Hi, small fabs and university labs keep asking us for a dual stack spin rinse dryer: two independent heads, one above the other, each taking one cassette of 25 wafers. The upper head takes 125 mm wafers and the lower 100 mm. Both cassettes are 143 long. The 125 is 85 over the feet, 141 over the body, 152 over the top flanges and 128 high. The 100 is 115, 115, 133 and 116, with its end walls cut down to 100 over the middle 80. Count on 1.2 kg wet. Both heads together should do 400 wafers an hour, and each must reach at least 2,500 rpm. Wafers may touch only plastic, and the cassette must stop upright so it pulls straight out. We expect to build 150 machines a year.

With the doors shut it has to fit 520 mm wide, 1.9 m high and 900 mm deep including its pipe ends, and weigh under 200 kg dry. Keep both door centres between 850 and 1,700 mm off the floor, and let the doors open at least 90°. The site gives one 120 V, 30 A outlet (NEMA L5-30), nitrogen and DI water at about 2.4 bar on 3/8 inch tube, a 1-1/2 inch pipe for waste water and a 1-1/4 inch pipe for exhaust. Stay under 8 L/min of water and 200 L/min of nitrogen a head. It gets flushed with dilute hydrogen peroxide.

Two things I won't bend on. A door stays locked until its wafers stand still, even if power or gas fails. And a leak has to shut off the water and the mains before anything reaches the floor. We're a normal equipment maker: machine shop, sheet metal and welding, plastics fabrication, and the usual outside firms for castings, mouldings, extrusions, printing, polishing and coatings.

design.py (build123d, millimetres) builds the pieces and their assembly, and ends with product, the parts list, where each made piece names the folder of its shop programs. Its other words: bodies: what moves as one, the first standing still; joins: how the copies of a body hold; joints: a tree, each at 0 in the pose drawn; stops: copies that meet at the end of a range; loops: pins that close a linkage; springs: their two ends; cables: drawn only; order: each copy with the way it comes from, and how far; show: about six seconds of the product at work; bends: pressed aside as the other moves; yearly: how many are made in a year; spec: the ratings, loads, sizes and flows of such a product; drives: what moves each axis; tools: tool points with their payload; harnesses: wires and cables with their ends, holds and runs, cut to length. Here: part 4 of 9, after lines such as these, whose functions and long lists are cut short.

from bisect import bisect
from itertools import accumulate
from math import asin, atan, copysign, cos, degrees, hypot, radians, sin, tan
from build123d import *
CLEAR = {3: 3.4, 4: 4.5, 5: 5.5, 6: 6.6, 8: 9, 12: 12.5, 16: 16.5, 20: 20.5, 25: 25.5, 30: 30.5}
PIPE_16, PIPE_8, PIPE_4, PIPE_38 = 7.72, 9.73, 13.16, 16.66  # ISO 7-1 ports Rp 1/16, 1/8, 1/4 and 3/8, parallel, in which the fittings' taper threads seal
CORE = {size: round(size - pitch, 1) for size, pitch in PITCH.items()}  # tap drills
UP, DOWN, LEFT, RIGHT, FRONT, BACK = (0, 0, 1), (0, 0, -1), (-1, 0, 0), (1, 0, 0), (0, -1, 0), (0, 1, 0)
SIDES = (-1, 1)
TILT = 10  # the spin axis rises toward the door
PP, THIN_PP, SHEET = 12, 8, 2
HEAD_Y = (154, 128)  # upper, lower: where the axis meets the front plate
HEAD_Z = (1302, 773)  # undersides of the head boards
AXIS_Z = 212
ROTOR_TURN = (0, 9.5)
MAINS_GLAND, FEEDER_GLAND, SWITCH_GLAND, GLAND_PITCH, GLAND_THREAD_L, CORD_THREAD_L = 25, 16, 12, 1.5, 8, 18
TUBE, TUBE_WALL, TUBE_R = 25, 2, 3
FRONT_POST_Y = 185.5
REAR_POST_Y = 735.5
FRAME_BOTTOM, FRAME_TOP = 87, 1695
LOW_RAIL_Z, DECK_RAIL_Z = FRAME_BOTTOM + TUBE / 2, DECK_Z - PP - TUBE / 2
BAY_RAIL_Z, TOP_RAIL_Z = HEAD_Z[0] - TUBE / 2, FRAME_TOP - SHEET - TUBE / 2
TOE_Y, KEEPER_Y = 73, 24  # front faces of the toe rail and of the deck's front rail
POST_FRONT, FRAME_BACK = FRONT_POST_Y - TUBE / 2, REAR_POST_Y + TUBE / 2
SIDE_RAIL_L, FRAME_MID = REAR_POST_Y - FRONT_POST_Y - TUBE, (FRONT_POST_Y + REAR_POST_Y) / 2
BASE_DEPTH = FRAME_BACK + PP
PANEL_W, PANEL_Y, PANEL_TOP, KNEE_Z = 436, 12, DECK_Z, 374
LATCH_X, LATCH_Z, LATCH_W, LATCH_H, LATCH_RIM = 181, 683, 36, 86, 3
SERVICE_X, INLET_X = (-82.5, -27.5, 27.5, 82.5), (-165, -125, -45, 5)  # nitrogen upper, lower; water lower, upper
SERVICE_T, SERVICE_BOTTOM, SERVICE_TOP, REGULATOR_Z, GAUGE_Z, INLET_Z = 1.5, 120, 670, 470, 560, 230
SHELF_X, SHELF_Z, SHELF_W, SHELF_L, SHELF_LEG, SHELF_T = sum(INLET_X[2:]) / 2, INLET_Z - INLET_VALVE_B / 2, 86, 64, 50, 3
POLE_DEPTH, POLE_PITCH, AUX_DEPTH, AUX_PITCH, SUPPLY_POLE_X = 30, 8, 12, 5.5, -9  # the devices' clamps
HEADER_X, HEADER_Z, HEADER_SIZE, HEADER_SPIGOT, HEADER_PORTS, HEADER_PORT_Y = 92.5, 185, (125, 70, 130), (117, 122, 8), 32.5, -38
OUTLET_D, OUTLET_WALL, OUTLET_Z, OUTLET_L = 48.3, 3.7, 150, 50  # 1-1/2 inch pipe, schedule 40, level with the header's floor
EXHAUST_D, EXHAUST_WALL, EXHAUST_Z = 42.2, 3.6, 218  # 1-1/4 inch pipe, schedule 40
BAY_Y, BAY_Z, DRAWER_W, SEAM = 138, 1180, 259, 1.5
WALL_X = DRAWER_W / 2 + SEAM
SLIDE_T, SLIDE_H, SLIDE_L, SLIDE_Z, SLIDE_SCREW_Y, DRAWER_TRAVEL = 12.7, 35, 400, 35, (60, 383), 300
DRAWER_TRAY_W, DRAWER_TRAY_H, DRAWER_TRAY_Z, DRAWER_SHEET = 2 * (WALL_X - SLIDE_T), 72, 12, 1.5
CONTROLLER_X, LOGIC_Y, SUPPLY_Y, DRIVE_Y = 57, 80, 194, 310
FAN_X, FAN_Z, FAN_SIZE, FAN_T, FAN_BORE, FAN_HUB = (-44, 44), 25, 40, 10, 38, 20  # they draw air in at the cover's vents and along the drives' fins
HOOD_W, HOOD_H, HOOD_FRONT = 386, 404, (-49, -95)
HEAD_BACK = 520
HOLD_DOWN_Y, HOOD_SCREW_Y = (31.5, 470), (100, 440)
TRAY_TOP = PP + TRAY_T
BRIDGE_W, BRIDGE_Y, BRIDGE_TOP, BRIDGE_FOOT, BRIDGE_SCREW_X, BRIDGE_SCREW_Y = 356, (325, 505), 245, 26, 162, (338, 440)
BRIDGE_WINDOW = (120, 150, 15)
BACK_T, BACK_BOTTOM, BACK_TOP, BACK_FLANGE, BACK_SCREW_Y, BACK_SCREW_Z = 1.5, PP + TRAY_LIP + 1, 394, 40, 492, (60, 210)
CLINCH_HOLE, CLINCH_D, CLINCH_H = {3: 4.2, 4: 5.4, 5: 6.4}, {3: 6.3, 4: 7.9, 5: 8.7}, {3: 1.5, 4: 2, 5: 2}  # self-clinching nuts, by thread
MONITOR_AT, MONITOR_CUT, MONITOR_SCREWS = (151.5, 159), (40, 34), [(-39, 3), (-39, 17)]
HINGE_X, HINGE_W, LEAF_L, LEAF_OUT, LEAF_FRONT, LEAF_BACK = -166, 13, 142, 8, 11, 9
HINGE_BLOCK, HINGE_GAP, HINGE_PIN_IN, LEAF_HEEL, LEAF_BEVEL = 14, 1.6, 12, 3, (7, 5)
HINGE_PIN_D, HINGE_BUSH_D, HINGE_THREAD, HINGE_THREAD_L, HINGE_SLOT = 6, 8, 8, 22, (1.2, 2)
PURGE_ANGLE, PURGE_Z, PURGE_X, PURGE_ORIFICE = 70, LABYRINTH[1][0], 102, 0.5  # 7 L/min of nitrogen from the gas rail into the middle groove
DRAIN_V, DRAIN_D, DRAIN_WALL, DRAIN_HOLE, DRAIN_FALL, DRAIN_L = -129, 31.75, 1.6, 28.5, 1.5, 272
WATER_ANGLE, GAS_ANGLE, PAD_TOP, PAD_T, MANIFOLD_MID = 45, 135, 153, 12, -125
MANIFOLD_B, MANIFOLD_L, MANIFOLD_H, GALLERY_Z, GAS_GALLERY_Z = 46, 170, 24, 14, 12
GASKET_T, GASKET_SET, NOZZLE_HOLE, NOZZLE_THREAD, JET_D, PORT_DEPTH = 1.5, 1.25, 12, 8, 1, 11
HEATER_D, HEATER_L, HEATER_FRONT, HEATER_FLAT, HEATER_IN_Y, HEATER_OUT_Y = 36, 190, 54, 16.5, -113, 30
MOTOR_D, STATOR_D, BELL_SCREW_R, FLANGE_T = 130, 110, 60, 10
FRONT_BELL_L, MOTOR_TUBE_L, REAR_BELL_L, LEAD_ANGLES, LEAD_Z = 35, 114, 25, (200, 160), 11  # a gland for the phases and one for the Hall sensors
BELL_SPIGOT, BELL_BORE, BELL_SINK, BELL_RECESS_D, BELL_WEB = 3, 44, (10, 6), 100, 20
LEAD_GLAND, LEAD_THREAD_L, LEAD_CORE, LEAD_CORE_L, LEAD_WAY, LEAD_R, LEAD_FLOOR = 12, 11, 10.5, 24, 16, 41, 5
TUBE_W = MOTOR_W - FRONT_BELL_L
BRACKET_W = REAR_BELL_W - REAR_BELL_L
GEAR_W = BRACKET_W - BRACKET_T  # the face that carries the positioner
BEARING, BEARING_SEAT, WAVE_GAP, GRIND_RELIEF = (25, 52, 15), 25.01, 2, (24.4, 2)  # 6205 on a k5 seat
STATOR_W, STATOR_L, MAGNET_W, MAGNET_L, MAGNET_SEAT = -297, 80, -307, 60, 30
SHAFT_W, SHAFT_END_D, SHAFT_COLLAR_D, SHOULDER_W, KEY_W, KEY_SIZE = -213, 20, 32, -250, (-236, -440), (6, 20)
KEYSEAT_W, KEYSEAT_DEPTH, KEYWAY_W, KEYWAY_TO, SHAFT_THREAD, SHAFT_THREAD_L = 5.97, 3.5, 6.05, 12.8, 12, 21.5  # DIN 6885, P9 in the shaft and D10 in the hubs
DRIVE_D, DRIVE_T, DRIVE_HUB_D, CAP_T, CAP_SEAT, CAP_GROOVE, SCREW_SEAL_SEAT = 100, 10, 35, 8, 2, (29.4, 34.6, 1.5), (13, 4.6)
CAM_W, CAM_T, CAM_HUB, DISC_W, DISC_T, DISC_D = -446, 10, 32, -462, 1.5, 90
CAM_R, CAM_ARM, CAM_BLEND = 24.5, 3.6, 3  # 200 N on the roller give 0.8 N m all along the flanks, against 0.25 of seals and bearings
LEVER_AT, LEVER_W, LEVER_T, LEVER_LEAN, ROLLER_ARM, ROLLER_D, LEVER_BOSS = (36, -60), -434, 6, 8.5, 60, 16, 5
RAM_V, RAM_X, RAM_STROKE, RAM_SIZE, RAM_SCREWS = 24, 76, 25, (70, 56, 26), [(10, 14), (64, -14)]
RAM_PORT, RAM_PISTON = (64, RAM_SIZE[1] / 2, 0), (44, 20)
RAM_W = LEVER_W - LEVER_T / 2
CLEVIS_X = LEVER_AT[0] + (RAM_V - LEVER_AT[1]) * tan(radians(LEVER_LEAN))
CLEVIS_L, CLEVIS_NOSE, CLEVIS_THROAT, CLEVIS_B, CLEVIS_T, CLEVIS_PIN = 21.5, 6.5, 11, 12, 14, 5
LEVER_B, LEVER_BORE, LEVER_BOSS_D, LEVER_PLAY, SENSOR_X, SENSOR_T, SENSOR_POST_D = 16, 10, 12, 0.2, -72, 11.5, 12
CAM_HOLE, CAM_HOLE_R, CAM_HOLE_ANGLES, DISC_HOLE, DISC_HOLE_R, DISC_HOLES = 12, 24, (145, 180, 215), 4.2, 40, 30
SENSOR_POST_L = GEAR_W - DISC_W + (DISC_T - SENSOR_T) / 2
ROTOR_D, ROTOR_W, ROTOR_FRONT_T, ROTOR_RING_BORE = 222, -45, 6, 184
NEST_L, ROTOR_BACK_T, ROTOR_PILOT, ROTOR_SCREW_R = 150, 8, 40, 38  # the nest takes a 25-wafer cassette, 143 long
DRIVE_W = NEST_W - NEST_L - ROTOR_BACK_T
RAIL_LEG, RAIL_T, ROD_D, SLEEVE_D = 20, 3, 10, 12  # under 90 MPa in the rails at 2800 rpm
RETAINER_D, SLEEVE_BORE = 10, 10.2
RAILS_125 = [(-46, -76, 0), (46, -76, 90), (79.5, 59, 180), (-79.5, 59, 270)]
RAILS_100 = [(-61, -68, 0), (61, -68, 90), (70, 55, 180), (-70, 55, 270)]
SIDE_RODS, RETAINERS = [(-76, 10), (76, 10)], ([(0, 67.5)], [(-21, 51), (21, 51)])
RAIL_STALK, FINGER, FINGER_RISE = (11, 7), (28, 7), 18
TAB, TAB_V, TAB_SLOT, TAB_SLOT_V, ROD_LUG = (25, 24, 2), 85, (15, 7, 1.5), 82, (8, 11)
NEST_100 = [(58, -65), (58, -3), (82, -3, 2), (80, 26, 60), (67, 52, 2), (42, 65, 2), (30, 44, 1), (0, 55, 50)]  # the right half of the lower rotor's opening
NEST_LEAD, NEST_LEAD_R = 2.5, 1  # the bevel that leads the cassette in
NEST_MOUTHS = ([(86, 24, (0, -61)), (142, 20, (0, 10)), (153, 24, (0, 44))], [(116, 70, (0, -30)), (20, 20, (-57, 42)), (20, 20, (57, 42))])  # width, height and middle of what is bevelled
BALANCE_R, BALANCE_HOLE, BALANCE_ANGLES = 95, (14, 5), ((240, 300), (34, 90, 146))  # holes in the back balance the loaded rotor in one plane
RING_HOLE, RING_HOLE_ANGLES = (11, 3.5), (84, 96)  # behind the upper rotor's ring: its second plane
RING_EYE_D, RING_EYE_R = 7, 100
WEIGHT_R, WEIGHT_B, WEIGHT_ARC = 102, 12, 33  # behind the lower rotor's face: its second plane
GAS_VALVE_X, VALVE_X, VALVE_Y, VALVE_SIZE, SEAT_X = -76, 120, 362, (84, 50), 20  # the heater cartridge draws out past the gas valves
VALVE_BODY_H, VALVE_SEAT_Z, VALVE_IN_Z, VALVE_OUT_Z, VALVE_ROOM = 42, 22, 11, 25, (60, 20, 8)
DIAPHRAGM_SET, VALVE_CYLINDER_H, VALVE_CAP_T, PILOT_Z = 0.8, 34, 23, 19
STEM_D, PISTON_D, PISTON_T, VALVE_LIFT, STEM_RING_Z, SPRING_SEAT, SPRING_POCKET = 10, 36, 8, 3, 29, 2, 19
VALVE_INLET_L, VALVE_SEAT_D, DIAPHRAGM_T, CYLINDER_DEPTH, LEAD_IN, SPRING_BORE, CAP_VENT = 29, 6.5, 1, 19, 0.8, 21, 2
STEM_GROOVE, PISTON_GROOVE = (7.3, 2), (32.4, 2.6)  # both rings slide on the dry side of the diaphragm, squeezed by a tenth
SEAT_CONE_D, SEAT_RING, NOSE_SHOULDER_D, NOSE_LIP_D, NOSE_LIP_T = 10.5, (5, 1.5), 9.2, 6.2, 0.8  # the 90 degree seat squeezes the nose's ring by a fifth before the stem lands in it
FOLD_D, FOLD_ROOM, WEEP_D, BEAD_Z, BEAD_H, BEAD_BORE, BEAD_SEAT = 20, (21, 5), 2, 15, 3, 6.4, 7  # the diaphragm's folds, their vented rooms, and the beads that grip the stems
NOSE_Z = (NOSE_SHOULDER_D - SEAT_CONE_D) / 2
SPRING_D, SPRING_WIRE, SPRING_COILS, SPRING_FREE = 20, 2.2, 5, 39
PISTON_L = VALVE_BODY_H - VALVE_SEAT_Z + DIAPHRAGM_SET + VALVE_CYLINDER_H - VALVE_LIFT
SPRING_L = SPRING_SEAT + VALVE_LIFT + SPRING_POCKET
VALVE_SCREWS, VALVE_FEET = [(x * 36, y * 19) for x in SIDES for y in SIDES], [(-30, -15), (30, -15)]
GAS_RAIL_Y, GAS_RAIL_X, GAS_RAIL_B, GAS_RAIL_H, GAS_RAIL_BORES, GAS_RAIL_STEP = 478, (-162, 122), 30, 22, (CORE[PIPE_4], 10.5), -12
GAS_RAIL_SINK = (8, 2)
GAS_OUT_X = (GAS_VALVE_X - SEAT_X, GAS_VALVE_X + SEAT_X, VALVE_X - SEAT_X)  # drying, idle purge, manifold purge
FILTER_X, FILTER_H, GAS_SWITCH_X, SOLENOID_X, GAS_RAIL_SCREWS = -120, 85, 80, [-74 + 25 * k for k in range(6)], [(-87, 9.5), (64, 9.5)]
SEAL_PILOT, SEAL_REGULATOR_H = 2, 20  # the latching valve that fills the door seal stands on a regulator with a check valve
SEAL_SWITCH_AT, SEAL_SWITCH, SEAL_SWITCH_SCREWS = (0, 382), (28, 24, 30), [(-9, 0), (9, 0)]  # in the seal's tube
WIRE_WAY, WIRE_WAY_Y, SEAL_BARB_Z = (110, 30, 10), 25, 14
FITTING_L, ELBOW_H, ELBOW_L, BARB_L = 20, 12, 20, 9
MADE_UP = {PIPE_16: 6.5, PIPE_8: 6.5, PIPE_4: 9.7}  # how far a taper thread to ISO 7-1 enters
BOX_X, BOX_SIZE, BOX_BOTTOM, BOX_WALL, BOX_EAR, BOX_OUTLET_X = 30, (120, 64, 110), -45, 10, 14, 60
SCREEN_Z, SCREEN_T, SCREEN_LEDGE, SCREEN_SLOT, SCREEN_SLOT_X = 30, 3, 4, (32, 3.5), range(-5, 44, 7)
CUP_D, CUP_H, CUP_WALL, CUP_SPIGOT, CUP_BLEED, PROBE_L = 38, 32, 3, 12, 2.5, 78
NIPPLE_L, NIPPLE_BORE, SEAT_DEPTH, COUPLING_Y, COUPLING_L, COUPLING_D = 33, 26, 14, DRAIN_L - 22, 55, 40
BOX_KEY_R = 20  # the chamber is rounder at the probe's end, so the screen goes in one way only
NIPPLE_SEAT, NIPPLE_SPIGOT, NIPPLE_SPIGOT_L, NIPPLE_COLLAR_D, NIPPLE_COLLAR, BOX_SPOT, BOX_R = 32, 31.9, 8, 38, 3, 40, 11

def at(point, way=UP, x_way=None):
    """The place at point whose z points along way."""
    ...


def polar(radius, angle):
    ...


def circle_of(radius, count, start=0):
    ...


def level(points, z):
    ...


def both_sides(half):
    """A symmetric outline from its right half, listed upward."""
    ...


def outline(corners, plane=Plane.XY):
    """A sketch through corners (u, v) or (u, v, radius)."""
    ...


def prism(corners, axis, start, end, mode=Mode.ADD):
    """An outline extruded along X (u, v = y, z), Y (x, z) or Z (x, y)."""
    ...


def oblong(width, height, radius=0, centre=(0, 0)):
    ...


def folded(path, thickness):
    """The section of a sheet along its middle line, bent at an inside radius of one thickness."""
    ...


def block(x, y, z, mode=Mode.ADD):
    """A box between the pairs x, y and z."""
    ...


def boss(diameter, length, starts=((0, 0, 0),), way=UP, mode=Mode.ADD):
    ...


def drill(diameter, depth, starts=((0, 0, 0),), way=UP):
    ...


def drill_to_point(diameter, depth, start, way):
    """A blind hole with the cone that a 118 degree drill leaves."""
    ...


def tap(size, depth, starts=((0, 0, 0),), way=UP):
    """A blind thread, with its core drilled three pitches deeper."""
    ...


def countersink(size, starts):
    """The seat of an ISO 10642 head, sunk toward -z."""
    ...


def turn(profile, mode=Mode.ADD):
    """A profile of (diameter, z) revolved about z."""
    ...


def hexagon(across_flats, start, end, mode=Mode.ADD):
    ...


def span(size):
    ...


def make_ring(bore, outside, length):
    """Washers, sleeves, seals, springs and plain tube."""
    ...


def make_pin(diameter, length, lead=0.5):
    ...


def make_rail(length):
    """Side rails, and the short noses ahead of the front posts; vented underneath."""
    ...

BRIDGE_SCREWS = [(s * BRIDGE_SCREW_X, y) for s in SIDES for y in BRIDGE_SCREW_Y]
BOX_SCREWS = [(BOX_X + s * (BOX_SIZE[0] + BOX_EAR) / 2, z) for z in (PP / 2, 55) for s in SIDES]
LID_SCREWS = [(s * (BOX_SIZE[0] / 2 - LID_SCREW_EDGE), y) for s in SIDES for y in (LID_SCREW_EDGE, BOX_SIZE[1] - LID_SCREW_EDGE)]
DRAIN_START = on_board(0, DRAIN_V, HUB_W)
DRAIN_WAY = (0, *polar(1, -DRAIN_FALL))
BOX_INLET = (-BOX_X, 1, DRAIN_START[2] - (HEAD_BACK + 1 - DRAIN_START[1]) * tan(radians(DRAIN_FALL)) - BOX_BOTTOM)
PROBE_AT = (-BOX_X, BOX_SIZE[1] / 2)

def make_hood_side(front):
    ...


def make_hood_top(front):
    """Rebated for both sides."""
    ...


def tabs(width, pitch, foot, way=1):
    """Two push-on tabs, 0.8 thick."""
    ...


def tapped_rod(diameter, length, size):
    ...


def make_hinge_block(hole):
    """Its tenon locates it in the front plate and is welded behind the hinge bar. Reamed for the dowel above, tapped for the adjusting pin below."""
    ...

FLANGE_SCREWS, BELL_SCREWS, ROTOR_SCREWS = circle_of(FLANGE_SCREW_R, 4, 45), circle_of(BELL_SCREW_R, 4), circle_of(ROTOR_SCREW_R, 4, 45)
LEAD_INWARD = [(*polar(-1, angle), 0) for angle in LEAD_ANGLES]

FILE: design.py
def make_rear_bell():
    spigot = REAR_BELL_L + BELL_SPIGOT
    with BuildPart() as bell:
        turn([(BEARING[1] + 1, 0), (MOTOR_D, 0), (MOTOR_D, REAR_BELL_L), (STATOR_D - 0.04, REAR_BELL_L), (STATOR_D - 0.04, spigot), (BELL_RECESS_D, spigot),
              (BELL_RECESS_D, BELL_WEB), (BELL_BORE, BELL_WEB), (BELL_BORE, BEARING[2]), (BEARING[1], BEARING[2]), (BEARING[1], 0.5)])
        drill(CLEAR[5], REAR_BELL_L, level(BELL_SCREWS, 0))
        # ways for the leads of the winding and of the Hall sensors
        for angle, inward in zip(LEAD_ANGLES, LEAD_INWARD):
            drill(LEAD_GLAND, LEAD_THREAD_L, [(*polar(MOTOR_D / 2, angle), LEAD_Z)], inward)
            drill(LEAD_CORE, LEAD_CORE_L, [(*polar(MOTOR_D / 2, angle), LEAD_Z)], inward)
            drill(LEAD_WAY, REAR_BELL_L - LEAD_FLOOR, [(*polar(LEAD_R, angle), LEAD_FLOOR)])
    return bell.part


def make_motor_shaft():
    """z = 0 is the end in the bowl. Both bearing seats are ground, up to a relief."""
    end, seat, (relief, relief_l) = SHAFT_END_D - 0.02, BEARING_SEAT, GRIND_RELIEF
    nose, collar, magnets, rear, cam, thread = (w - SHAFT_W for w in (SHOULDER_W, TUBE_W, MAGNET_W, BRACKET_W + BEARING[2], BRACKET_W + 0.5, DISC_W + 0.5))
    tail = thread - SHAFT_THREAD_L
    with BuildPart() as shaft:
        turn([(0, 0), (end - 2, 0), (end, -1), (end, nose), (seat - 1, nose), (seat, nose - 1), (seat, collar + relief_l), (relief, collar + relief_l), (relief, collar), (SHAFT_COLLAR_D, collar),
              (SHAFT_COLLAR_D, magnets), (MAGNET_SEAT, magnets), (MAGNET_SEAT, rear), (relief, rear), (relief, rear - relief_l), (seat, rear - relief_l), (seat, cam + 1), (seat - 1, cam),
              (end, cam), (end, thread + 1), (end - 2, thread), (SHAFT_THREAD, thread), (SHAFT_THREAD, tail + 1.2), (SHAFT_THREAD - 2.4, tail), (0, tail)])
        tap(8, 18, way=DOWN)
        with BuildSketch(Plane.YZ.offset(SHAFT_END_D / 2 - KEYSEAT_DEPTH)):
            with Locations(*[(0, w - SHAFT_W) for w in KEY_W]):
                SlotOverall(KEY_SIZE[1] + 0.2, KEYSEAT_W, rotation=90)
        extrude(amount=5, mode=Mode.SUBTRACT)
    return shaft.part


def make_key():
    with BuildPart() as key:
        with BuildSketch(Plane.YZ):
            SlotOverall(KEY_SIZE[1], KEY_SIZE[0], rotation=90)
        extrude(amount=KEY_SIZE[0])
    return key.part


def keyed_bore(length):
    """DIN 6885 hub for a 20 shaft."""
    drill(SHAFT_END_D, length, way=DOWN)
    block((0, KEYWAY_TO), span(KEYWAY_W), (-length, 0), Mode.SUBTRACT)


def make_stator():
    with BuildPart() as stator:
        turn([(66, 0, 3), (102, 0, 3), (102, -10), (STATOR_D - 0.06, -10), (STATOR_D - 0.06, 10 - STATOR_L), (102, 10 - STATOR_L), (102, -STATOR_L, 3), (66, -STATOR_L, 3), (66, 10 - STATOR_L), (61.5, 10 - STATOR_L), (61.5, -10), (66, -10)])
    return stator.part


def make_drive_plate():
    """Its hub turns in the labyrinth; the rotor bolts to its face."""
    length = DRIVE_W - SHOULDER_W
    with BuildPart() as plate:
        turn([(0, -CAP_SEAT), (ROTOR_PILOT, -CAP_SEAT), (ROTOR_PILOT, 0), (DRIVE_D, 0), (DRIVE_D, -DRIVE_T), (DRIVE_HUB_D, -DRIVE_T, 3),
              (DRIVE_HUB_D, 2 - length), (DRIVE_HUB_D - 2, -length), (0, -length)])
        keyed_bore(length)
        drill(6, DRIVE_T, level(ROTOR_SCREWS, 0), DOWN)
    return plate.part


def make_shaft_cap():
    """Draws the drive plate onto the shaft, seals its bore and pilots the rotor. The cone of the screw's head squeezes a second O-ring into its seat."""
    inner, outer, depth = CAP_GROOVE
    with BuildPart() as cap:
        turn([(CLEAR[8], 0), (inner, 0), (inner, depth), (outer, depth), (outer, 0), (ROTOR_PILOT - 0.04, 0), (ROTOR_PILOT - 0.04, CAP_T - 1), (ROTOR_PILOT - 2, CAP_T), (CLEAR[8], CAP_T)])
        countersink(8, [(0, 0, CAP_T)])
        drill(*SCREW_SEAL_SEAT, [(0, 0, CAP_T)], DOWN)
    return cap.part


# ================================================================ head: positioner
def make_cam():
    """A heart whose flanks, of two quarter circles each, turn the rotor from any angle into the notch, where it stands upright."""
    face, length = CAM_W - BRACKET_W, BRACKET_W - DISC_W
    notch = polar(ROLLER_ARM, 90 + LEVER_LEAN)
    far = CAM_R + 2 * CAM_ARM
    with BuildPart() as cam:
        with BuildSketch(Plane.XY.offset(face)):
            with BuildLine():
                CenterArc((-CAM_ARM, CAM_ARM), CAM_R, 90, -90 - degrees(asin(CAM_ARM / CAM_R)))
                CenterArc((-CAM_ARM, -CAM_ARM), far, 90, 90 - degrees(asin(CAM_ARM / far)))
                mirror(about=Plane.XZ)
            make_face()
            with Locations(LEVER_AT), Locations(notch):
                Circle(ROLLER_D / 2 + 0.1, mode=Mode.SUBTRACT)
            offset(amount=-CAM_BLEND)
            offset(amount=CAM_BLEND)  # rounds the nose and both edges of the notch
        extrude(amount=CAM_T, dir=DOWN)
        drill(CAM_HOLE, CAM_T, [(*polar(CAM_HOLE_R, angle), face) for angle in CAM_HOLE_ANGLES], DOWN)  # balance
        boss(CAM_HUB, length, way=DOWN)
        keyed_bore(length)
    return cam.part


def make_speed_disc():
    with BuildPart() as disc:
        with BuildSketch():
            Circle(DISC_D / 2)
            Circle(SHAFT_THREAD / 2 + 0.1, mode=Mode.SUBTRACT)
            with PolarLocations(DISC_HOLE_R, DISC_HOLES):
                Circle(DISC_HOLE / 2, mode=Mode.SUBTRACT)
        extrude(amount=DISC_T)
    return disc.part


def make_speed_sensor():
    with BuildPart() as sensor:
        block((-6, 35), span(12), (0, SENSOR_T))
        block((25, 35), span(12), (4, SENSOR_T - 4), Mode.SUBTRACT)
        drill(CLEAR[4], SENSOR_T)
    return sensor.part


def make_positioner_lever():
    pin = RAM_V - LEVER_AT[1]
    with BuildPart() as lever:
        with BuildSketch():
            with Locations((0, (pin + 1) / 2)):
                SlotCenterToCenter(pin + 1, LEVER_B, rotation=90)
            Circle(LEVER_BORE / 2, mode=Mode.SUBTRACT)
            with Locations((0, pin + 0.5)):
                SlotCenterToCenter(3, CLEVIS_PIN + 0.1, rotation=90, mode=Mode.SUBTRACT)
        extrude(amount=-LEVER_T)
        boss(LEVER_BOSS_D, LEVER_BOSS, [(0, ROLLER_ARM, -LEVER_T)], DOWN)
        drill(6, LEVER_T + LEVER_BOSS, [(0, ROLLER_ARM, 0)], DOWN)
    return lever.part


def make_lever_post():
    """Tapped through: one screw holds it on the motor bracket, another holds the lever's washer."""
    shoulder, journal = GEAR_W - LEVER_W, LEVER_BORE - 0.05
    with BuildPart() as post:
        turn([(5, 0), (LEVER_B, 0), (LEVER_B, shoulder), (journal, shoulder), (journal, shoulder + LEVER_T + LEVER_PLAY), (5, shoulder + LEVER_T + LEVER_PLAY)])
    return post.part


def make_follower_stud():
    with BuildPart() as stud:
        turn([(0, -16), (6, -16), (6, 0), (12, 0), (12, 0.6), (8, 0.6), (8, 11.6), (12, 11.6), (12, 12.2), (0, 12.2)])
    return stud.part


def oval_piston(start, length, play=0, mode=Mode.ADD):
    with BuildSketch(Plane.YZ.offset(start)) as oval:
        SlotOverall(*(size - play for size in RAM_PISTON))
    extrude(oval.sketch, length, mode=mode)


def make_positioner_cylinder():
    length, width, height = RAM_SIZE
    with BuildPart() as cylinder:
        block((0, length), span(width), span(height))
        drill(8.1, 25, way=RIGHT)
        oval_piston(25, RAM_STROKE + 8, mode=Mode.SUBTRACT)
        drill(CLEAR[4], height, level(RAM_SCREWS, -height / 2))
        drill(5, 8, [RAM_PORT], FRONT)
        drill(2, width / 2 + 1, [RAM_PORT], FRONT)
        drill(1.8, 8, [(RAM_PORT[0], 0, 0)], LEFT)
    return cylinder.part


def make_positioner_rod():
    shoulder = CLEVIS_X + CLEVIS_L - RAM_X
    with BuildPart() as rod:
        boss(6, 8, [(shoulder, 0, 0)], LEFT)
        boss(8, 25 + RAM_STROKE - shoulder, [(shoulder, 0, 0)], RIGHT)
        oval_piston(25 + RAM_STROKE, 8, 0.1)
    return rod.part


def make_clevis():
    with BuildPart() as clevis:
        block((-CLEVIS_NOSE, CLEVIS_L), span(CLEVIS_B), span(CLEVIS_T))
        block((-CLEVIS_NOSE, CLEVIS_THROAT), span(CLEVIS_B), span(LEVER_T + 1), Mode.SUBTRACT)
        drill(CLEVIS_PIN, CLEVIS_T, [(0, 0, -CLEVIS_T / 2)])
        drill(6, CLEVIS_L - CLEVIS_THROAT, [(CLEVIS_L, 0, 0)], LEFT)
    return clevis.part


def make_clevis_pin():
    """Headed, with the groove for a DIN 6799 clip."""
    shank, groove = CLEVIS_PIN - 0.04, CLEVIS_T + 0.1
    with BuildPart() as pin:
        turn([(0, -1.5), (8, -1.5), (8, 0), (shank, 0), (shank, groove), (4, groove), (4, groove + 0.75), (shank, groove + 0.75), (shank, groove + 2), (4, groove + 2.5), (0, groove + 2.5)])
    return pin.part


def make_e_clip():
    with BuildPart() as clip:
        boss(9, 0.7)
        drill(4, 0.7)
        prism(both_sides([(1.6, 0), (1.6, 1.5), (3, 5)]), "Z", 0, 0.7, Mode.SUBTRACT)
    return clip.part


# ================================================================ rotors
RAIL_SECTION = [(0, 0), (RAIL_LEG, 0), (RAIL_LEG, RAIL_T), (RAIL_T, RAIL_T), (RAIL_T, RAIL_LEG), (0, RAIL_LEG)]


def lead_in(mouths):
    """Bevels the edges of a rotor's front that guide the cassette."""
    for width, height, middle in mouths:
        loft([outline(oblong(width + 2 * k, height + 2 * k, NEST_LEAD_R + k, middle), Plane.XY.offset(ROTOR_FRONT_T - NEST_LEAD + k)) for k in (-0.5, NEST_LEAD)], ruled=True, mode=Mode.SUBTRACT)


def make_rotor_rail():
    with BuildPart() as rail:
        prism(RAIL_SECTION, "Z", 0, NEST_L)
    return rail.part


def make_rotor_ring():
    """Front of the rotor for 125 mm cassettes: fingers carry the rails, side rods and retaining rod."""
    width, height, middle = NEST_MOUTHS[0][-1]
    with BuildPart() as ring:
        boss(ROTOR_D, ROTOR_FRONT_T)
        drill(ROTOR_RING_BORE, ROTOR_FRONT_T)
        prism(oblong(width, height, 0, middle), "Z", 0, ROTOR_FRONT_T, Mode.SUBTRACT)  # passes the cassette's flanges
        with BuildSketch():
            for x, v, angle in RAILS_125:
                with Locations(Location((x, v, 0), angle)):
                    Polygon(*RAIL_SECTION, align=None)
                    with Locations((-2, -2)):
                        Rectangle(*RAIL_STALK, rotation=45)
            for rod, angle in zip(SIDE_RODS, (180 - FINGER_RISE, FINGER_RISE)):
                with Locations(Location(rod, angle)):
                    Circle(ROD_D / 2)
                    Rectangle(*FINGER, align=(Align.MIN, Align.CENTER))
            with Locations((0, TAB_V)):
                RectangleRounded(*TAB)
            with Locations(*RETAINERS[0]), Locations((0, ROD_LUG[0] / 2)):
                SlotCenterToCenter(*ROD_LUG, rotation=90)
            with Locations((0, TAB_SLOT_V)):
                RectangleRounded(*TAB_SLOT, mode=Mode.SUBTRACT)
        extrude(amount=ROTOR_FRONT_T)
        drill(CLEAR[5], ROTOR_FRONT_T, level(RETAINERS[0], 0))
        drill(RING_EYE_D, ROTOR_FRONT_T, level(circle_of(RING_EYE_R, 4, 0), 0))
        drill(*RING_HOLE, [(*polar(WEIGHT_R, angle), 0) for angle in RING_HOLE_ANGLES])
        lead_in(NEST_MOUTHS[0])
    return ring.part


def make_rotor_face():
    """Front of the rotor for 100 mm cassettes, cut to the cassette's outline."""
    with BuildPart() as face:
        boss(ROTOR_D, ROTOR_FRONT_T)
        prism(both_sides(NEST_100), "Z", 0, ROTOR_FRONT_T, Mode.SUBTRACT)
        with BuildSketch(), Locations(*[Location((x, v, 0), angle) for x, v, angle in RAILS_100[2:]]):
            Polygon(*RAIL_SECTION, align=None)
        extrude(amount=ROTOR_FRONT_T)  # the top rails are welded on with their whole section
        boss(SLEEVE_D, ROTOR_FRONT_T, level(RETAINERS[1], 0))
        drill(CLEAR[5], ROTOR_FRONT_T, level(RETAINERS[1], 0))
        lead_in(NEST_MOUTHS[1])
    return face.part


def make_rotor_back(head):
    with BuildPart() as back:
        boss(ROTOR_D, ROTOR_BACK_T)
        drill(ROTOR_PILOT, ROTOR_BACK_T)
        drill(CLEAR[6], ROTOR_BACK_T, level(ROTOR_SCREWS, 0))
        countersink(6, level(ROTOR_SCREWS, ROTOR_BACK_T))
        drill(CLEAR[5], ROTOR_BACK_T, level(RETAINERS[head], 0))
        drill(*BALANCE_HOLE, [(*polar(BALANCE_R, angle), 0) for angle in BALANCE_ANGLES[head]])
    return back.part


def make_balance_weight():
    """Seal-welded behind the face, opposite the retaining rods: the second plane of the balance."""
    with BuildPart() as weight:
        with BuildSketch():
            with BuildLine(mode=Mode.PRIVATE):
                middle = CenterArc((0, 0), WEIGHT_R, 270 - WEIGHT_ARC / 2, WEIGHT_ARC)
            SlotArc(middle, WEIGHT_B)
        extrude(amount=ROTOR_FRONT_T)
    return weight.part


def make_retaining_rod():
    return tapped_rod(RETAINER_D, NEST_L, 5)


# ================================================================ head: valves
VALVES = [(GAS_VALVE_X, VALVE_Y), (VALVE_X, VALVE_Y)]
SEATS = [(s * SEAT_X, 0) for s in SIDES]
GAS_RAIL_PORTS = {PIPE_4: (PORT_DEPTH, [FILTER_X]), PIPE_8: (10, [GAS_SWITCH_X]), 5: (10, [*SOLENOID_X, PURGE_X])}  # thread: its depth and places


def make_valve_bridge():
    half, top, t = (BRIDGE_W - SHEET) / 2, BRIDGE_TOP - TRAY_TOP, SHEET
    toe, middle = BRIDGE_W / 2 - BRIDGE_FOOT, sum(BRIDGE_Y) / 2
    with BuildPart() as bridge:
        prism(folded([(-toe, t / 2), (-half, t / 2), (-half, top - t / 2), (half, top - t / 2), (half, t / 2), (toe, t / 2)], t), "Y", *span(BRIDGE_Y[1] - BRIDGE_Y[0]))
        prism(oblong(*BRIDGE_WINDOW, (0, top / 2)), "X", *span(BRIDGE_W), Mode.SUBTRACT)
        prism(oblong(*WIRE_WAY, (0, WIRE_WAY_Y)), "Z", top - t, top, Mode.SUBTRACT)
        drill(CLEAR[4], t, [(x, y - middle, 0) for x, y in BRIDGE_SCREWS] + [(a + x, b + y - middle, top - t) for a, b in VALVES for x, y in VALVE_FEET])
        drill(CLINCH_HOLE[4], t, [(x, GAS_RAIL_Y + y - middle, top - t) for x, y in GAS_RAIL_SCREWS])
        drill(CLEAR[3], t, [(SEAL_SWITCH_AT[0] + x, SEAL_SWITCH_AT[1] + y - middle, top - t) for x, y in SEAL_SWITCH_SCREWS])
        drill(CLINCH_HOLE[5], BRIDGE_W, [(-BRIDGE_W / 2, BACK_SCREW_Y - middle, z - TRAY_TOP) for z in BACK_SCREW_Z], RIGHT)
    return bridge.part


def make_edge_grommet():
    """Lines the way that the solenoids' wires take through the bridge."""
    length, width, radius = WIRE_WAY
    ring = lambda wider: oblong(length + 2 * wider, width + 2 * wider, radius + wider)
    with BuildPart() as grommet:
        prism(ring(0), "Z", -SHEET, 0)
        prism(ring(2.5), "Z", 0, 1)
        prism(ring(2.5), "Z", -SHEET - 1, -SHEET)
        prism(ring(-1), "Z", -SHEET - 1, 1, Mode.SUBTRACT)
    return grommet.part


def make_valve_body():
    """Two inlets behind, each under its own conical seat; one outlet in front, whose bore reaches below the chamber's floor and drains it."""
    length, width = VALVE_SIZE
    inlets = [(x, width / 2, VALVE_IN_Z) for x, _ in SEATS]
    with BuildPart() as body:
        block(span(length), span(width), (0, VALVE_BODY_H))
        prism(oblong(*VALVE_ROOM), "Z", VALVE_SEAT_Z, VALVE_BODY_H, Mode.SUBTRACT)
        drill(VALVE_SEAT_D, VALVE_SEAT_Z - VALVE_IN_Z, level(SEATS, VALVE_IN_Z))
        chamfer(body.edges().filter_by(GeomType.CIRCLE).filter_by(lambda edge: edge.radius < VALVE_SEAT_D).group_by(Axis.Z)[-1], (SEAT_CONE_D - VALVE_SEAT_D) / 2)
        drill(CORE[PIPE_4], VALVE_INLET_L, inlets, FRONT)
        tap(PIPE_4, PORT_DEPTH, inlets, FRONT)
        tap(PIPE_4, PORT_DEPTH + 1, [(0, -width / 2, VALVE_OUT_Z)], BACK)
        tap(4, 14, level(VALVE_SCREWS, VALVE_BODY_H), DOWN)
        tap(4, 12, level(VALVE_FEET, 0))
    return body.part


def make_valve_diaphragm():
    """Clamped between body and cylinder. A fold round each stem gives the lift, and a bead is stretched into the stem's groove, so that nothing slides in the fluid."""
    t, foot = DIAPHRAGM_T, VALVE_SEAT_Z + BEAD_Z - VALVE_BODY_H
    inner, outer = STEM_D / 2, FOLD_D / 2
    with BuildPart() as fold:
        with BuildSketch(Plane.XZ):
            with BuildLine():
                Polyline((inner, t), (inner, foot + BEAD_H), (BEAD_BORE / 2, foot + BEAD_H), (BEAD_BORE / 2, foot), (inner + t, foot), (inner + t, t))
                TangentArc((inner + t, t), (outer - t, t), tangent=(0, 1))
                Polyline((outer - t, t), (outer - t, 0), (outer, 0), (outer, t))
                TangentArc((outer, t), (inner, t), tangent=(0, 1))
            make_face()
        revolve(axis=Axis.Z)
    with BuildPart() as diaphragm:
        prism(oblong(*VALVE_SIZE, 1), "Z", 0, t)
        drill(FOLD_D, t, level(SEATS, 0))
        with Locations(*SEATS):
            add(fold.part)
        drill(CLEAR[4], t, level(VALVE_SCREWS, 0))
    return diaphragm.part


def make_valve_cylinder():
    """The room over each fold weeps to the front, so that pilot gas and fluid can't meet, and a leak of either shows."""
    length, width = VALVE_SIZE
    with BuildPart() as cylinder:
        block(span(length), span(width), (0, VALVE_CYLINDER_H))
        drill(STEM_D, VALVE_CYLINDER_H, level(SEATS, 0))
        drill(PISTON_D, CYLINDER_DEPTH, level(SEATS, VALVE_CYLINDER_H), DOWN)
        mouths = cylinder.edges().filter_by(GeomType.CIRCLE).group_by(Axis.Z)
        chamfer(mouths[-1] + mouths[1].filter_by(lambda edge: edge.radius < STEM_D), LEAD_IN)
        drill(5, 13, [(x, width / 2, PILOT_Z) for x, _ in SEATS], FRONT)
        drill(*FOLD_ROOM, level(SEATS, 0))
        drill(WEEP_D, width / 2, [(x, -width / 2, FOLD_ROOM[1] - WEEP_D) for x, _ in SEATS], BACK)
        drill(CLEAR[4], VALVE_CYLINDER_H, level(VALVE_SCREWS, 0))
    return cylinder.part

def make_valve_piston():
    """The O-ring on its nose shuts the seat; pilot gas under the head lifts it."""
    stem, head, neck = STEM_D - 0.15, PISTON_D - 0.2, PISTON_L - PISTON_T
    nose, lip = SEAT_RING[0], NOSE_Z - SEAT_RING[1]
    with BuildPart() as piston:
        turn([(0, lip - NOSE_LIP_T), (NOSE_LIP_D, lip - NOSE_LIP_T), (NOSE_LIP_D, lip), (nose, lip), (nose, NOSE_Z), (NOSE_SHOULDER_D, NOSE_Z), (stem, (stem - SEAT_CONE_D) / 2),
              (stem, neck), (head, neck), (head, PISTON_L), (0, PISTON_L)])
        for (root, width), z in (((BEAD_SEAT, BEAD_H), BEAD_Z + BEAD_H / 2), (STEM_GROOVE, STEM_RING_Z), (PISTON_GROOVE, PISTON_L - PISTON_T / 2)):
            turn([(root, z - width / 2), (PISTON_D, z - width / 2), (PISTON_D, z + width / 2), (root, z + width / 2)], Mode.SUBTRACT)
        drill(SPRING_BORE, SPRING_SEAT, [(0, 0, PISTON_L)], DOWN)
    return piston.part


def make_valve_cap():
    with BuildPart() as cap:
        block(span(VALVE_SIZE[0]), span(VALVE_SIZE[1]), (0, VALVE_CAP_T))
        drill(SPRING_BORE, SPRING_POCKET, level(SEATS, 0))
        drill(CAP_VENT, VALVE_CAP_T, level(SEATS, 0))
        drill(CLEAR[4], VALVE_CAP_T, level(VALVE_SCREWS, 0))
    return cap.part


def make_gas_rail():
    """The gallery is drilled from both ends: wide where the drying gas flows, narrow toward the manifold purge."""
    middle, (left, right), (wide, narrow) = GAS_RAIL_H / 2, GAS_RAIL_X, GAS_RAIL_BORES
    with BuildPart() as rail:
        block(GAS_RAIL_X, span(GAS_RAIL_B), (0, GAS_RAIL_H))
        drill_to_point(wide, GAS_RAIL_STEP - left, (left, 0, middle), RIGHT)
        drill(narrow, right - GAS_RAIL_STEP, [(right, 0, middle)], LEFT)
        tap(PIPE_4, PORT_DEPTH, [(left, 0, middle)], RIGHT)
        tap(PIPE_4, PORT_DEPTH, [(right, 0, middle)], LEFT)
        tap(PIPE_4, PORT_DEPTH, [(x, -GAS_RAIL_B / 2, middle) for x in GAS_OUT_X], BACK)
        for size, (depth, places) in GAS_RAIL_PORTS.items():
            tap(size, depth, [(x, 0, GAS_RAIL_H) for x in places], DOWN)
        drill(CLEAR[4], GAS_RAIL_H, level(GAS_RAIL_SCREWS, 0))
        drill(*GAS_RAIL_SINK, level(GAS_RAIL_SCREWS, GAS_RAIL_H), DOWN)
    return rail.part


def make_seal_regulator():
    with BuildPart() as regulator:
        boss(5, 5, way=DOWN)
        hexagon(16, 0, 6)
        boss(19, SEAL_REGULATOR_H - 6, [(0, 0, 6)])
        drill(5, 7, [(0, 0, SEAL_REGULATOR_H)], DOWN)
    return regulator.part


def make_tube_fitting(bore=6.3):
    with BuildPart() as fitting:
        boss(PIPE_4, 8, way=DOWN)
        hexagon(17, 0, 7)
        boss(18, FITTING_L - 7, [(0, 0, 7)])
        drill(bore, FITTING_L + 8, [(0, 0, -8)])
    return fitting.part


def make_elbow(size):
    thread = MADE_UP[size]
    with BuildPart() as elbow:
        boss(size, thread, way=DOWN)
        block(span(15), span(15), (0, ELBOW_H + 8))
        boss(18, ELBOW_L - 7.5, [(0, 7.5, ELBOW_H)], BACK)
        drill(6.3, ELBOW_H + 4 + thread, [(0, 0, -thread)])
        drill(6.2, ELBOW_L, [(0, 0, ELBOW_H)], BACK)
    return elbow.part


def make_plug(size):
    with BuildPart() as plug:
        boss(size, 7, way=DOWN)
        hexagon(round(size) + 2, 0, 4)
    return plug.part


def make_barb(thread, bore=1.6):
    with BuildPart() as barb:
        turn([(0, -thread), (5, -thread), (5, 0), (4.5, 0), (4.5, BARB_L), (0, BARB_L)])
        hexagon(7, 0, 3)
        drill(bore, BARB_L + thread, [(0, 0, -thread)])
    return barb.part


def make_solenoid():
    with BuildPart() as solenoid:
        turn([(0, -5), (5, -5), (5, 0), (19, 0), (19, 14), (20, 14), (20, 38, 2), (0, 38)])
        boss(4.5, 15, [(0, 0, 8)], FRONT)
    return solenoid.part


def make_pressure_switch():
    with BuildPart() as switch:
        turn([(0, -MADE_UP[PIPE_8]), (PIPE_8, -MADE_UP[PIPE_8]), (PIPE_8, 7), (26, 7), (26, 34, 2), (0, 34)])
        hexagon(14, 0, 7)
        for s in SIDES:
            block((s * 5, s * 6), span(6), (34, 42))
    return switch.part


def make_seal_switch():
    """The seal's gas passes through it, from barb to barb."""
    width, length, height = SEAL_SWITCH
    start = [(0, -length / 2 - BARB_L, SEAL_BARB_Z)]
    with BuildPart() as switch:
        prism(oblong(width, length, 3), "Z", 0, height)
        boss(4.5, length + 2 * BARB_L, start, BACK)
        drill(1.6, length + 2 * BARB_L, start, BACK)
        drill(3, 6, level(SEAL_SWITCH_SCREWS, 0))
        tabs(4.8, POLE_PITCH, height)
    return switch.part


def make_gas_filter():
    with BuildPart() as cartridge:
        turn([(6.3, -6), (PIPE_4, -6), (PIPE_4, 0), (22, 0), (22, 8), (40, 12), (40, FILTER_H - 12), (22, FILTER_H - 8), (22, FILTER_H), (PIPE_8, FILTER_H), (PIPE_8, FILTER_H - 7), (6.3, FILTER_H - 7)])
    return cartridge.part


# ================================================================ head: drain
def box_room(inset=0):
    """The chamber's outline, so far inside its walls."""
    width, depth, _ = BOX_SIZE
    return [(x, y, BOX_KEY_R - inset if x < 0 else BOX_R) for x, y in oblong(width - 2 * (BOX_WALL + inset), depth - 2 * (BOX_WALL + inset), 0, (0, depth / 2))]


def make_drain_box():
    width, depth, height = BOX_SIZE
    with BuildPart() as box:
        block(span(width), (0, depth), (0, height))
        block(span(width + 2 * BOX_EAR), (0, THIN_PP), (0, height))
        prism(box_room(), "Z", SCREEN_Z, height, Mode.SUBTRACT)
        prism(box_room(SCREEN_LEDGE), "Z", BOX_WALL, SCREEN_Z, Mode.SUBTRACT)
        drill(NIPPLE_SEAT, SEAT_DEPTH, [BOX_INLET], DRAIN_WAY)
        drill(BOX_SPOT, 3, [BOX_INLET], -Vector(DRAIN_WAY))
        drill(NIPPLE_SEAT, BOX_WALL, [(BOX_OUTLET_X - BOX_X, depth / 2, 0)])
        drill(CLEAR[4], THIN_PP, [(x - BOX_X, 0, z - BOX_BOTTOM) for x, z in BOX_SCREWS], BACK)
        tap(4, 14, level(LID_SCREWS, height), DOWN)
    return box.part


def make_drain_lid():
    with BuildPart() as lid:
        block(span(BOX_SIZE[0]), (0, BOX_SIZE[1]), (0, THIN_PP))
        drill(CLEAR[4], THIN_PP, level(LID_SCREWS, 0))
        drill(PIPE_38, THIN_PP, [(*PROBE_AT, 0)])
    return lid.part


def make_lid_gasket():
    width, depth, _ = BOX_SIZE
    with BuildPart() as gasket:
        prism(oblong(width, depth, 2, (0, depth / 2)), "Z", 0, GASKET_T)
        prism(box_room(), "Z", 0, GASKET_T, Mode.SUBTRACT)
        drill(CLEAR[4], GASKET_T, level(LID_SCREWS, 0))
    return gasket.part


def make_drain_screen():
    """Catches the shards of a broken wafer."""
    with BuildPart() as screen:
        prism(box_room(0.3), "Z", 0, SCREEN_T)
        with BuildSketch():
            with Locations(*[(x, BOX_SIZE[1] / 2) for x in SCREEN_SLOT_X]):
                SlotOverall(*SCREEN_SLOT, rotation=90)
        extrude(amount=SCREEN_T, mode=Mode.SUBTRACT)
        drill(CUP_SPIGOT, SCREEN_T, [(*PROBE_AT, 0)])
    return screen.part


def make_probe_cup():
    """The rinse water falls into it and keeps the cell flooded; afterwards it empties by its bleed hole."""
    spigot, bore = CUP_SPIGOT - 0.1, CUP_D - 2 * CUP_WALL
    with BuildPart() as cup:
        turn([(CUP_BLEED, -SCREEN_T), (spigot, -SCREEN_T), (spigot, 0), (CUP_D, 0), (CUP_D, CUP_H), (bore + CUP_WALL, CUP_H), (bore, CUP_H - CUP_WALL), (bore, CUP_WALL), (CUP_BLEED, CUP_WALL)])
    return cup.part


def make_probe():
    with BuildPart() as probe:
        turn([(0, -PROBE_L), (12, -PROBE_L), (12, -THIN_PP), (PIPE_38, -THIN_PP), (PIPE_38, 0), (16, 0), (16, 30), (0, 30)])
        hexagon(22, 0, 8)
    return probe.part


def make_hose_clamp():
    with BuildPart() as clamp:
        boss(COUPLING_D + 1.4, 9)
        block(span(18), (COUPLING_D / 2, COUPLING_D / 2 + 8), (0, 9))
        drill(COUPLING_D - 0.2, 9)
    return clamp.part


# ================================================================ pieces that share a form
def make_side_rail():
    return make_rail(SIDE_RAIL_L)


def make_toe_nose():
    return make_rail(POST_FRONT - TOE_Y - TUBE)


def make_deck_nose():
    return make_rail(POST_FRONT - KEEPER_Y - TUBE)


def make_drain_outlet():
    return make_ring(OUTLET_D - 2 * OUTLET_WALL, OUTLET_D, OUTLET_L)


def make_exhaust_stub():
    return make_ring(EXHAUST_D - 2 * EXHAUST_WALL, EXHAUST_D, OUTLET_L)


def make_upper_hood_side():
    return make_hood_side(HOOD_FRONT[0])


def make_lower_hood_side():
    return make_hood_side(HOOD_FRONT[1])


def make_upper_hood_top():
    return make_hood_top(HOOD_FRONT[0])


def make_lower_hood_top():
    return make_hood_top(HOOD_FRONT[1])


def make_top_hinge_block():
    """A set screw from the side holds the dowel; without it the door comes off."""
    with BuildPart() as lug:
        add(make_hinge_block(HINGE_PIN_D))
        drill(4, HINGE_BLOCK / 2, way=LEFT)
    return lug.part


def make_bottom_hinge_block():
    return make_hinge_block(HINGE_THREAD)


def make_sensor_post():
    return make_ring(CLEAR[4], SENSOR_POST_D, SENSOR_POST_L)


def make_upper_rotor_back():
    return make_rotor_back(0)


def make_lower_rotor_back():
    return make_rotor_back(1)


def make_side_rod():
    return make_pin(ROD_D, NEST_L)


def make_rod_sleeve():
    return make_ring(SLEEVE_BORE, SLEEVE_D, NEST_L)


def make_valve_spring():
    return make_ring(SPRING_D - 2 * SPRING_WIRE, SPRING_D, SPRING_L)


# ================================================================ standard parts
SOCKET = {3: 2.5, 4: 3, 5: 4, 6: 5, 8: 6}
NUTS = {"ISO10511 M3": (3, 5.5, 2.4), "ISO7040 M6": (6, 10, 5.2), "ISO7040 M12": (12, 18, 10.8), "ISO4035 M6": (6, 10, 3), "ISO4035 M8": (8, 13, 4),
        "ISO4035 M8x0.75": (8, 13, 4), "ISO4035 M12": (12, 18, 6), "ISO4035 M16x1.5": (16, 24, 8)}
NYLON_COLLARS = {"ISO10511 M3": 1.6, "ISO7040 M6": 1.8, "ISO7040 M12": 3.6}
GLAND_H = {12: 22, 16: 25, 20: 28, 25: 32}
GLAND_RANGE = {12: "3 to 6.5", 16: "5 to 10", 25: "11 to 17"}


def make_screw(designation):
    """Socket cap (ISO4762), button head (ISO7380), set screw (ISO4026) or countersunk (ISO10642)."""
    standard, size, length = designation.split(" M")[0], *map(int, designation.split(" M")[1].split("x"))
    with BuildPart() as screw:
        shank = [(0, -length), (size - 1, -length), (size, 0.5 - length)]
        if standard == "ISO4762":
            head = 1.5 * size + 1
            turn(shank + [(size, 0), (head, 0), (head, 0.9 * size), (0.9 * head, size), (0, size)])
            hexagon(SOCKET[size], 0.45 * size, size, Mode.SUBTRACT)
        elif standard == "ISO7380":
            turn(shank + [(size, 0), (1.9 * size, 0), (1.9 * size, 0.08 * size), (1.72 * size, 0.22 * size), (0.78 * size, 0.55 * size), (0, 0.55 * size)])
            hexagon(0.62 * size, 0.2 * size, size, Mode.SUBTRACT)
        elif standard == "ISO4026":
            turn(shank + [(size, 0), (0, 0)])
            hexagon(size / 2, -0.4 * size, 0, Mode.SUBTRACT)
        else:
            turn(shank + [(size, -0.62 * size), (2.24 * size, 0), (0, 0)])
            hexagon(0.65 * size, -0.44 * size, 0, Mode.SUBTRACT)
    return screw.part


def make_nut(designation):
    size, flats, height = NUTS[designation]
    with BuildPart() as nut:
        hexagon(flats, 0, height)
        drill(size, height)
        if designation in NYLON_COLLARS:
            top = height + NYLON_COLLARS[designation]
            turn([(size, height), (0.94 * flats, height), (0.8 * flats, top), (size, top)])
    return nut.part


def make_clinch_nut(size):
    shank, body, height = CLINCH_HOLE[size], CLINCH_D[size], CLINCH_H[size]
    with BuildPart() as nut:
        turn([(size, -0.9), (shank, -0.9), (shank, 0), (body, 0), (body, height), (size, height)])
    return nut.part


def make_o_ring(bore, cord):
    with BuildPart() as ring:
        Torus((bore + cord) / 2, cord / 2)
    return ring.part


def make_gland(size, bore, thread=GLAND_THREAD_L):
    """Drawn tightened on its cable."""
    flats, height = size + 3, GLAND_H[size]
    with BuildPart() as gland:
        turn([(0, -thread), (size, -thread), (size, 0), (0.8 * flats, 0), (0.8 * flats, 5.5), (1.115 * flats, 5.5), (1.115 * flats, height - 6), (0.8 * flats, height), (0, height)])
        hexagon(flats, 0, 3.5)
        drill(bore, height + thread, [(0, 0, -thread)])
    return gland.part


# ================================================================ where the copies stand
def on(frames, *places):
    """Each place in each frame."""
    return [frame * place for frame in frames for place in places]


def each(points, way=UP):
    return [at(point, way) for point in points]


def around(points, z=0):
    return [Pos(x, y, z) for x, y in points]


FACING = Rot(90, 0, 0)  # z toward the operator, y up
BOARDS = [Pos(0, y, z) for y, z in zip(HEAD_Y, HEAD_Z)]
BOWLS = on(BOARDS, Pos(0, 0, AXIS_Z) * Rot(90 - TILT, 0, 0))
ROTORS = [bowl * Rot(0, 0, angle) for bowl, angle in zip(BOWLS, ROTOR_TURN)]
WATER_PAD, GAS_PAD = (Rot(0, 0, angle) * at((PAD_TOP, 0, MANIFOLD_MID), RIGHT, BACK) for angle in (WATER_ANGLE, GAS_ANGLE))
PADS = on(BOWLS, WATER_PAD, GAS_PAD)
WATER_BARS, GAS_BARS = (on(BOWLS, pad * Pos(0, 0, GASKET_SET)) for pad in (WATER_PAD, GAS_PAD))
HEATERS = on(GAS_BARS, Pos(0, 0, MANIFOLD_H + HEATER_FLAT))
HINGES, MONITORS = on(BOWLS, Pos(HINGE_X, 0, HINGE_W)), on(BOWLS, Pos(*MONITOR_AT))
LEVERS, RAMS = on(BOWLS, Pos(*LEVER_AT, LEVER_W) * Rot(0, 0, -LEVER_LEAN)), on(BOWLS, Pos(RAM_X, RAM_V, RAM_W))
VALVE_BODIES = on(BOARDS, *around(VALVES, BRIDGE_TOP))
VALVE_CYLINDERS = on(VALVE_BODIES, Pos(0, 0, VALVE_BODY_H + DIAPHRAGM_SET))
PISTONS = on(VALVE_BODIES, *around(SEATS, VALVE_SEAT_Z))
GAS_RAILS, BOXES = on(BOARDS, Pos(0, GAS_RAIL_Y, BRIDGE_TOP)), on(BOARDS, Pos(BOX_X, HEAD_BACK, BOX_BOTTOM))
GAS_OUTLETS = ("Gas rail fitting", "Restrictor", "Purge restrictor")
DRAINS = on(BOARDS, Pos(DRAIN_START) * Rot(-DRAIN_FALL, 0, 0))
PANEL, SERVICE = [Pos(0, PANEL_Y, 0) * FACING], [Pos(0, POST_FRONT - SERVICE_T, 0) * FACING]
LATCHES = on(PANEL, *[Pos(s * LATCH_X, LATCH_Z) for s in SIDES])
BAY = [Pos(0, BAY_Y + PP, BAY_Z)]
SLIDES = on(BAY, *[at((s * WALL_X, 0, SLIDE_Z), (-s, 0, 0), (0, 0, s)) for s in SIDES])
DRAWER = on(BAY, Pos(0, 0, DRAWER_TRAY_Z))
CONTROLLERS = on(DRAWER, *[Pos(s * CONTROLLER_X, 0, 0) for s in SIDES])
FANS = on(DRAWER, *[Pos(x, SLIDE_L - DRAWER_SHEET, FAN_Z) * FACING for x in FAN_X])
HEADER, SHELF = Pos(HEADER_X, FRAME_BACK, HEADER_Z), [Pos(SHELF_X, FRAME_BACK, SHELF_Z)]
PAN, SEAL_SWITCHES = [Pos(0, FRAME_MID, FRAME_BOTTOM)], on(BOARDS, Pos(*SEAL_SWITCH_AT, BRIDGE_TOP))
CROSS_RAILS = [(FRONT_POST_Y, LOW_RAIL_Z, DOWN), (REAR_POST_Y, LOW_RAIL_Z, DOWN), *[(HEAD_Y[1] + y, DECK_RAIL_Z, UP) for y in HOLD_DOWN_Y], (REAR_POST_Y, DECK_RAIL_Z, UP),
               *[(HEAD_Y[0] + y, BAY_RAIL_Z, UP) for y in HOLD_DOWN_Y], (REAR_POST_Y, TOP_RAIL_Z, DOWN)]
STUBS = each([(x, BASE_DEPTH, INLET_Z) for x in INLET_X], BACK)
HOSE_ENDS = [place for box, s in zip(BOXES, (1, -1)) for place in (box * at((BOX_OUTLET_X - BOX_X, BOX_SIZE[1] / 2, 0), DOWN, FRONT), HEADER * at((s * HEADER_PORTS, HEADER_PORT_Y, HEADER_SIZE[2] / 2), UP, LEFT))]
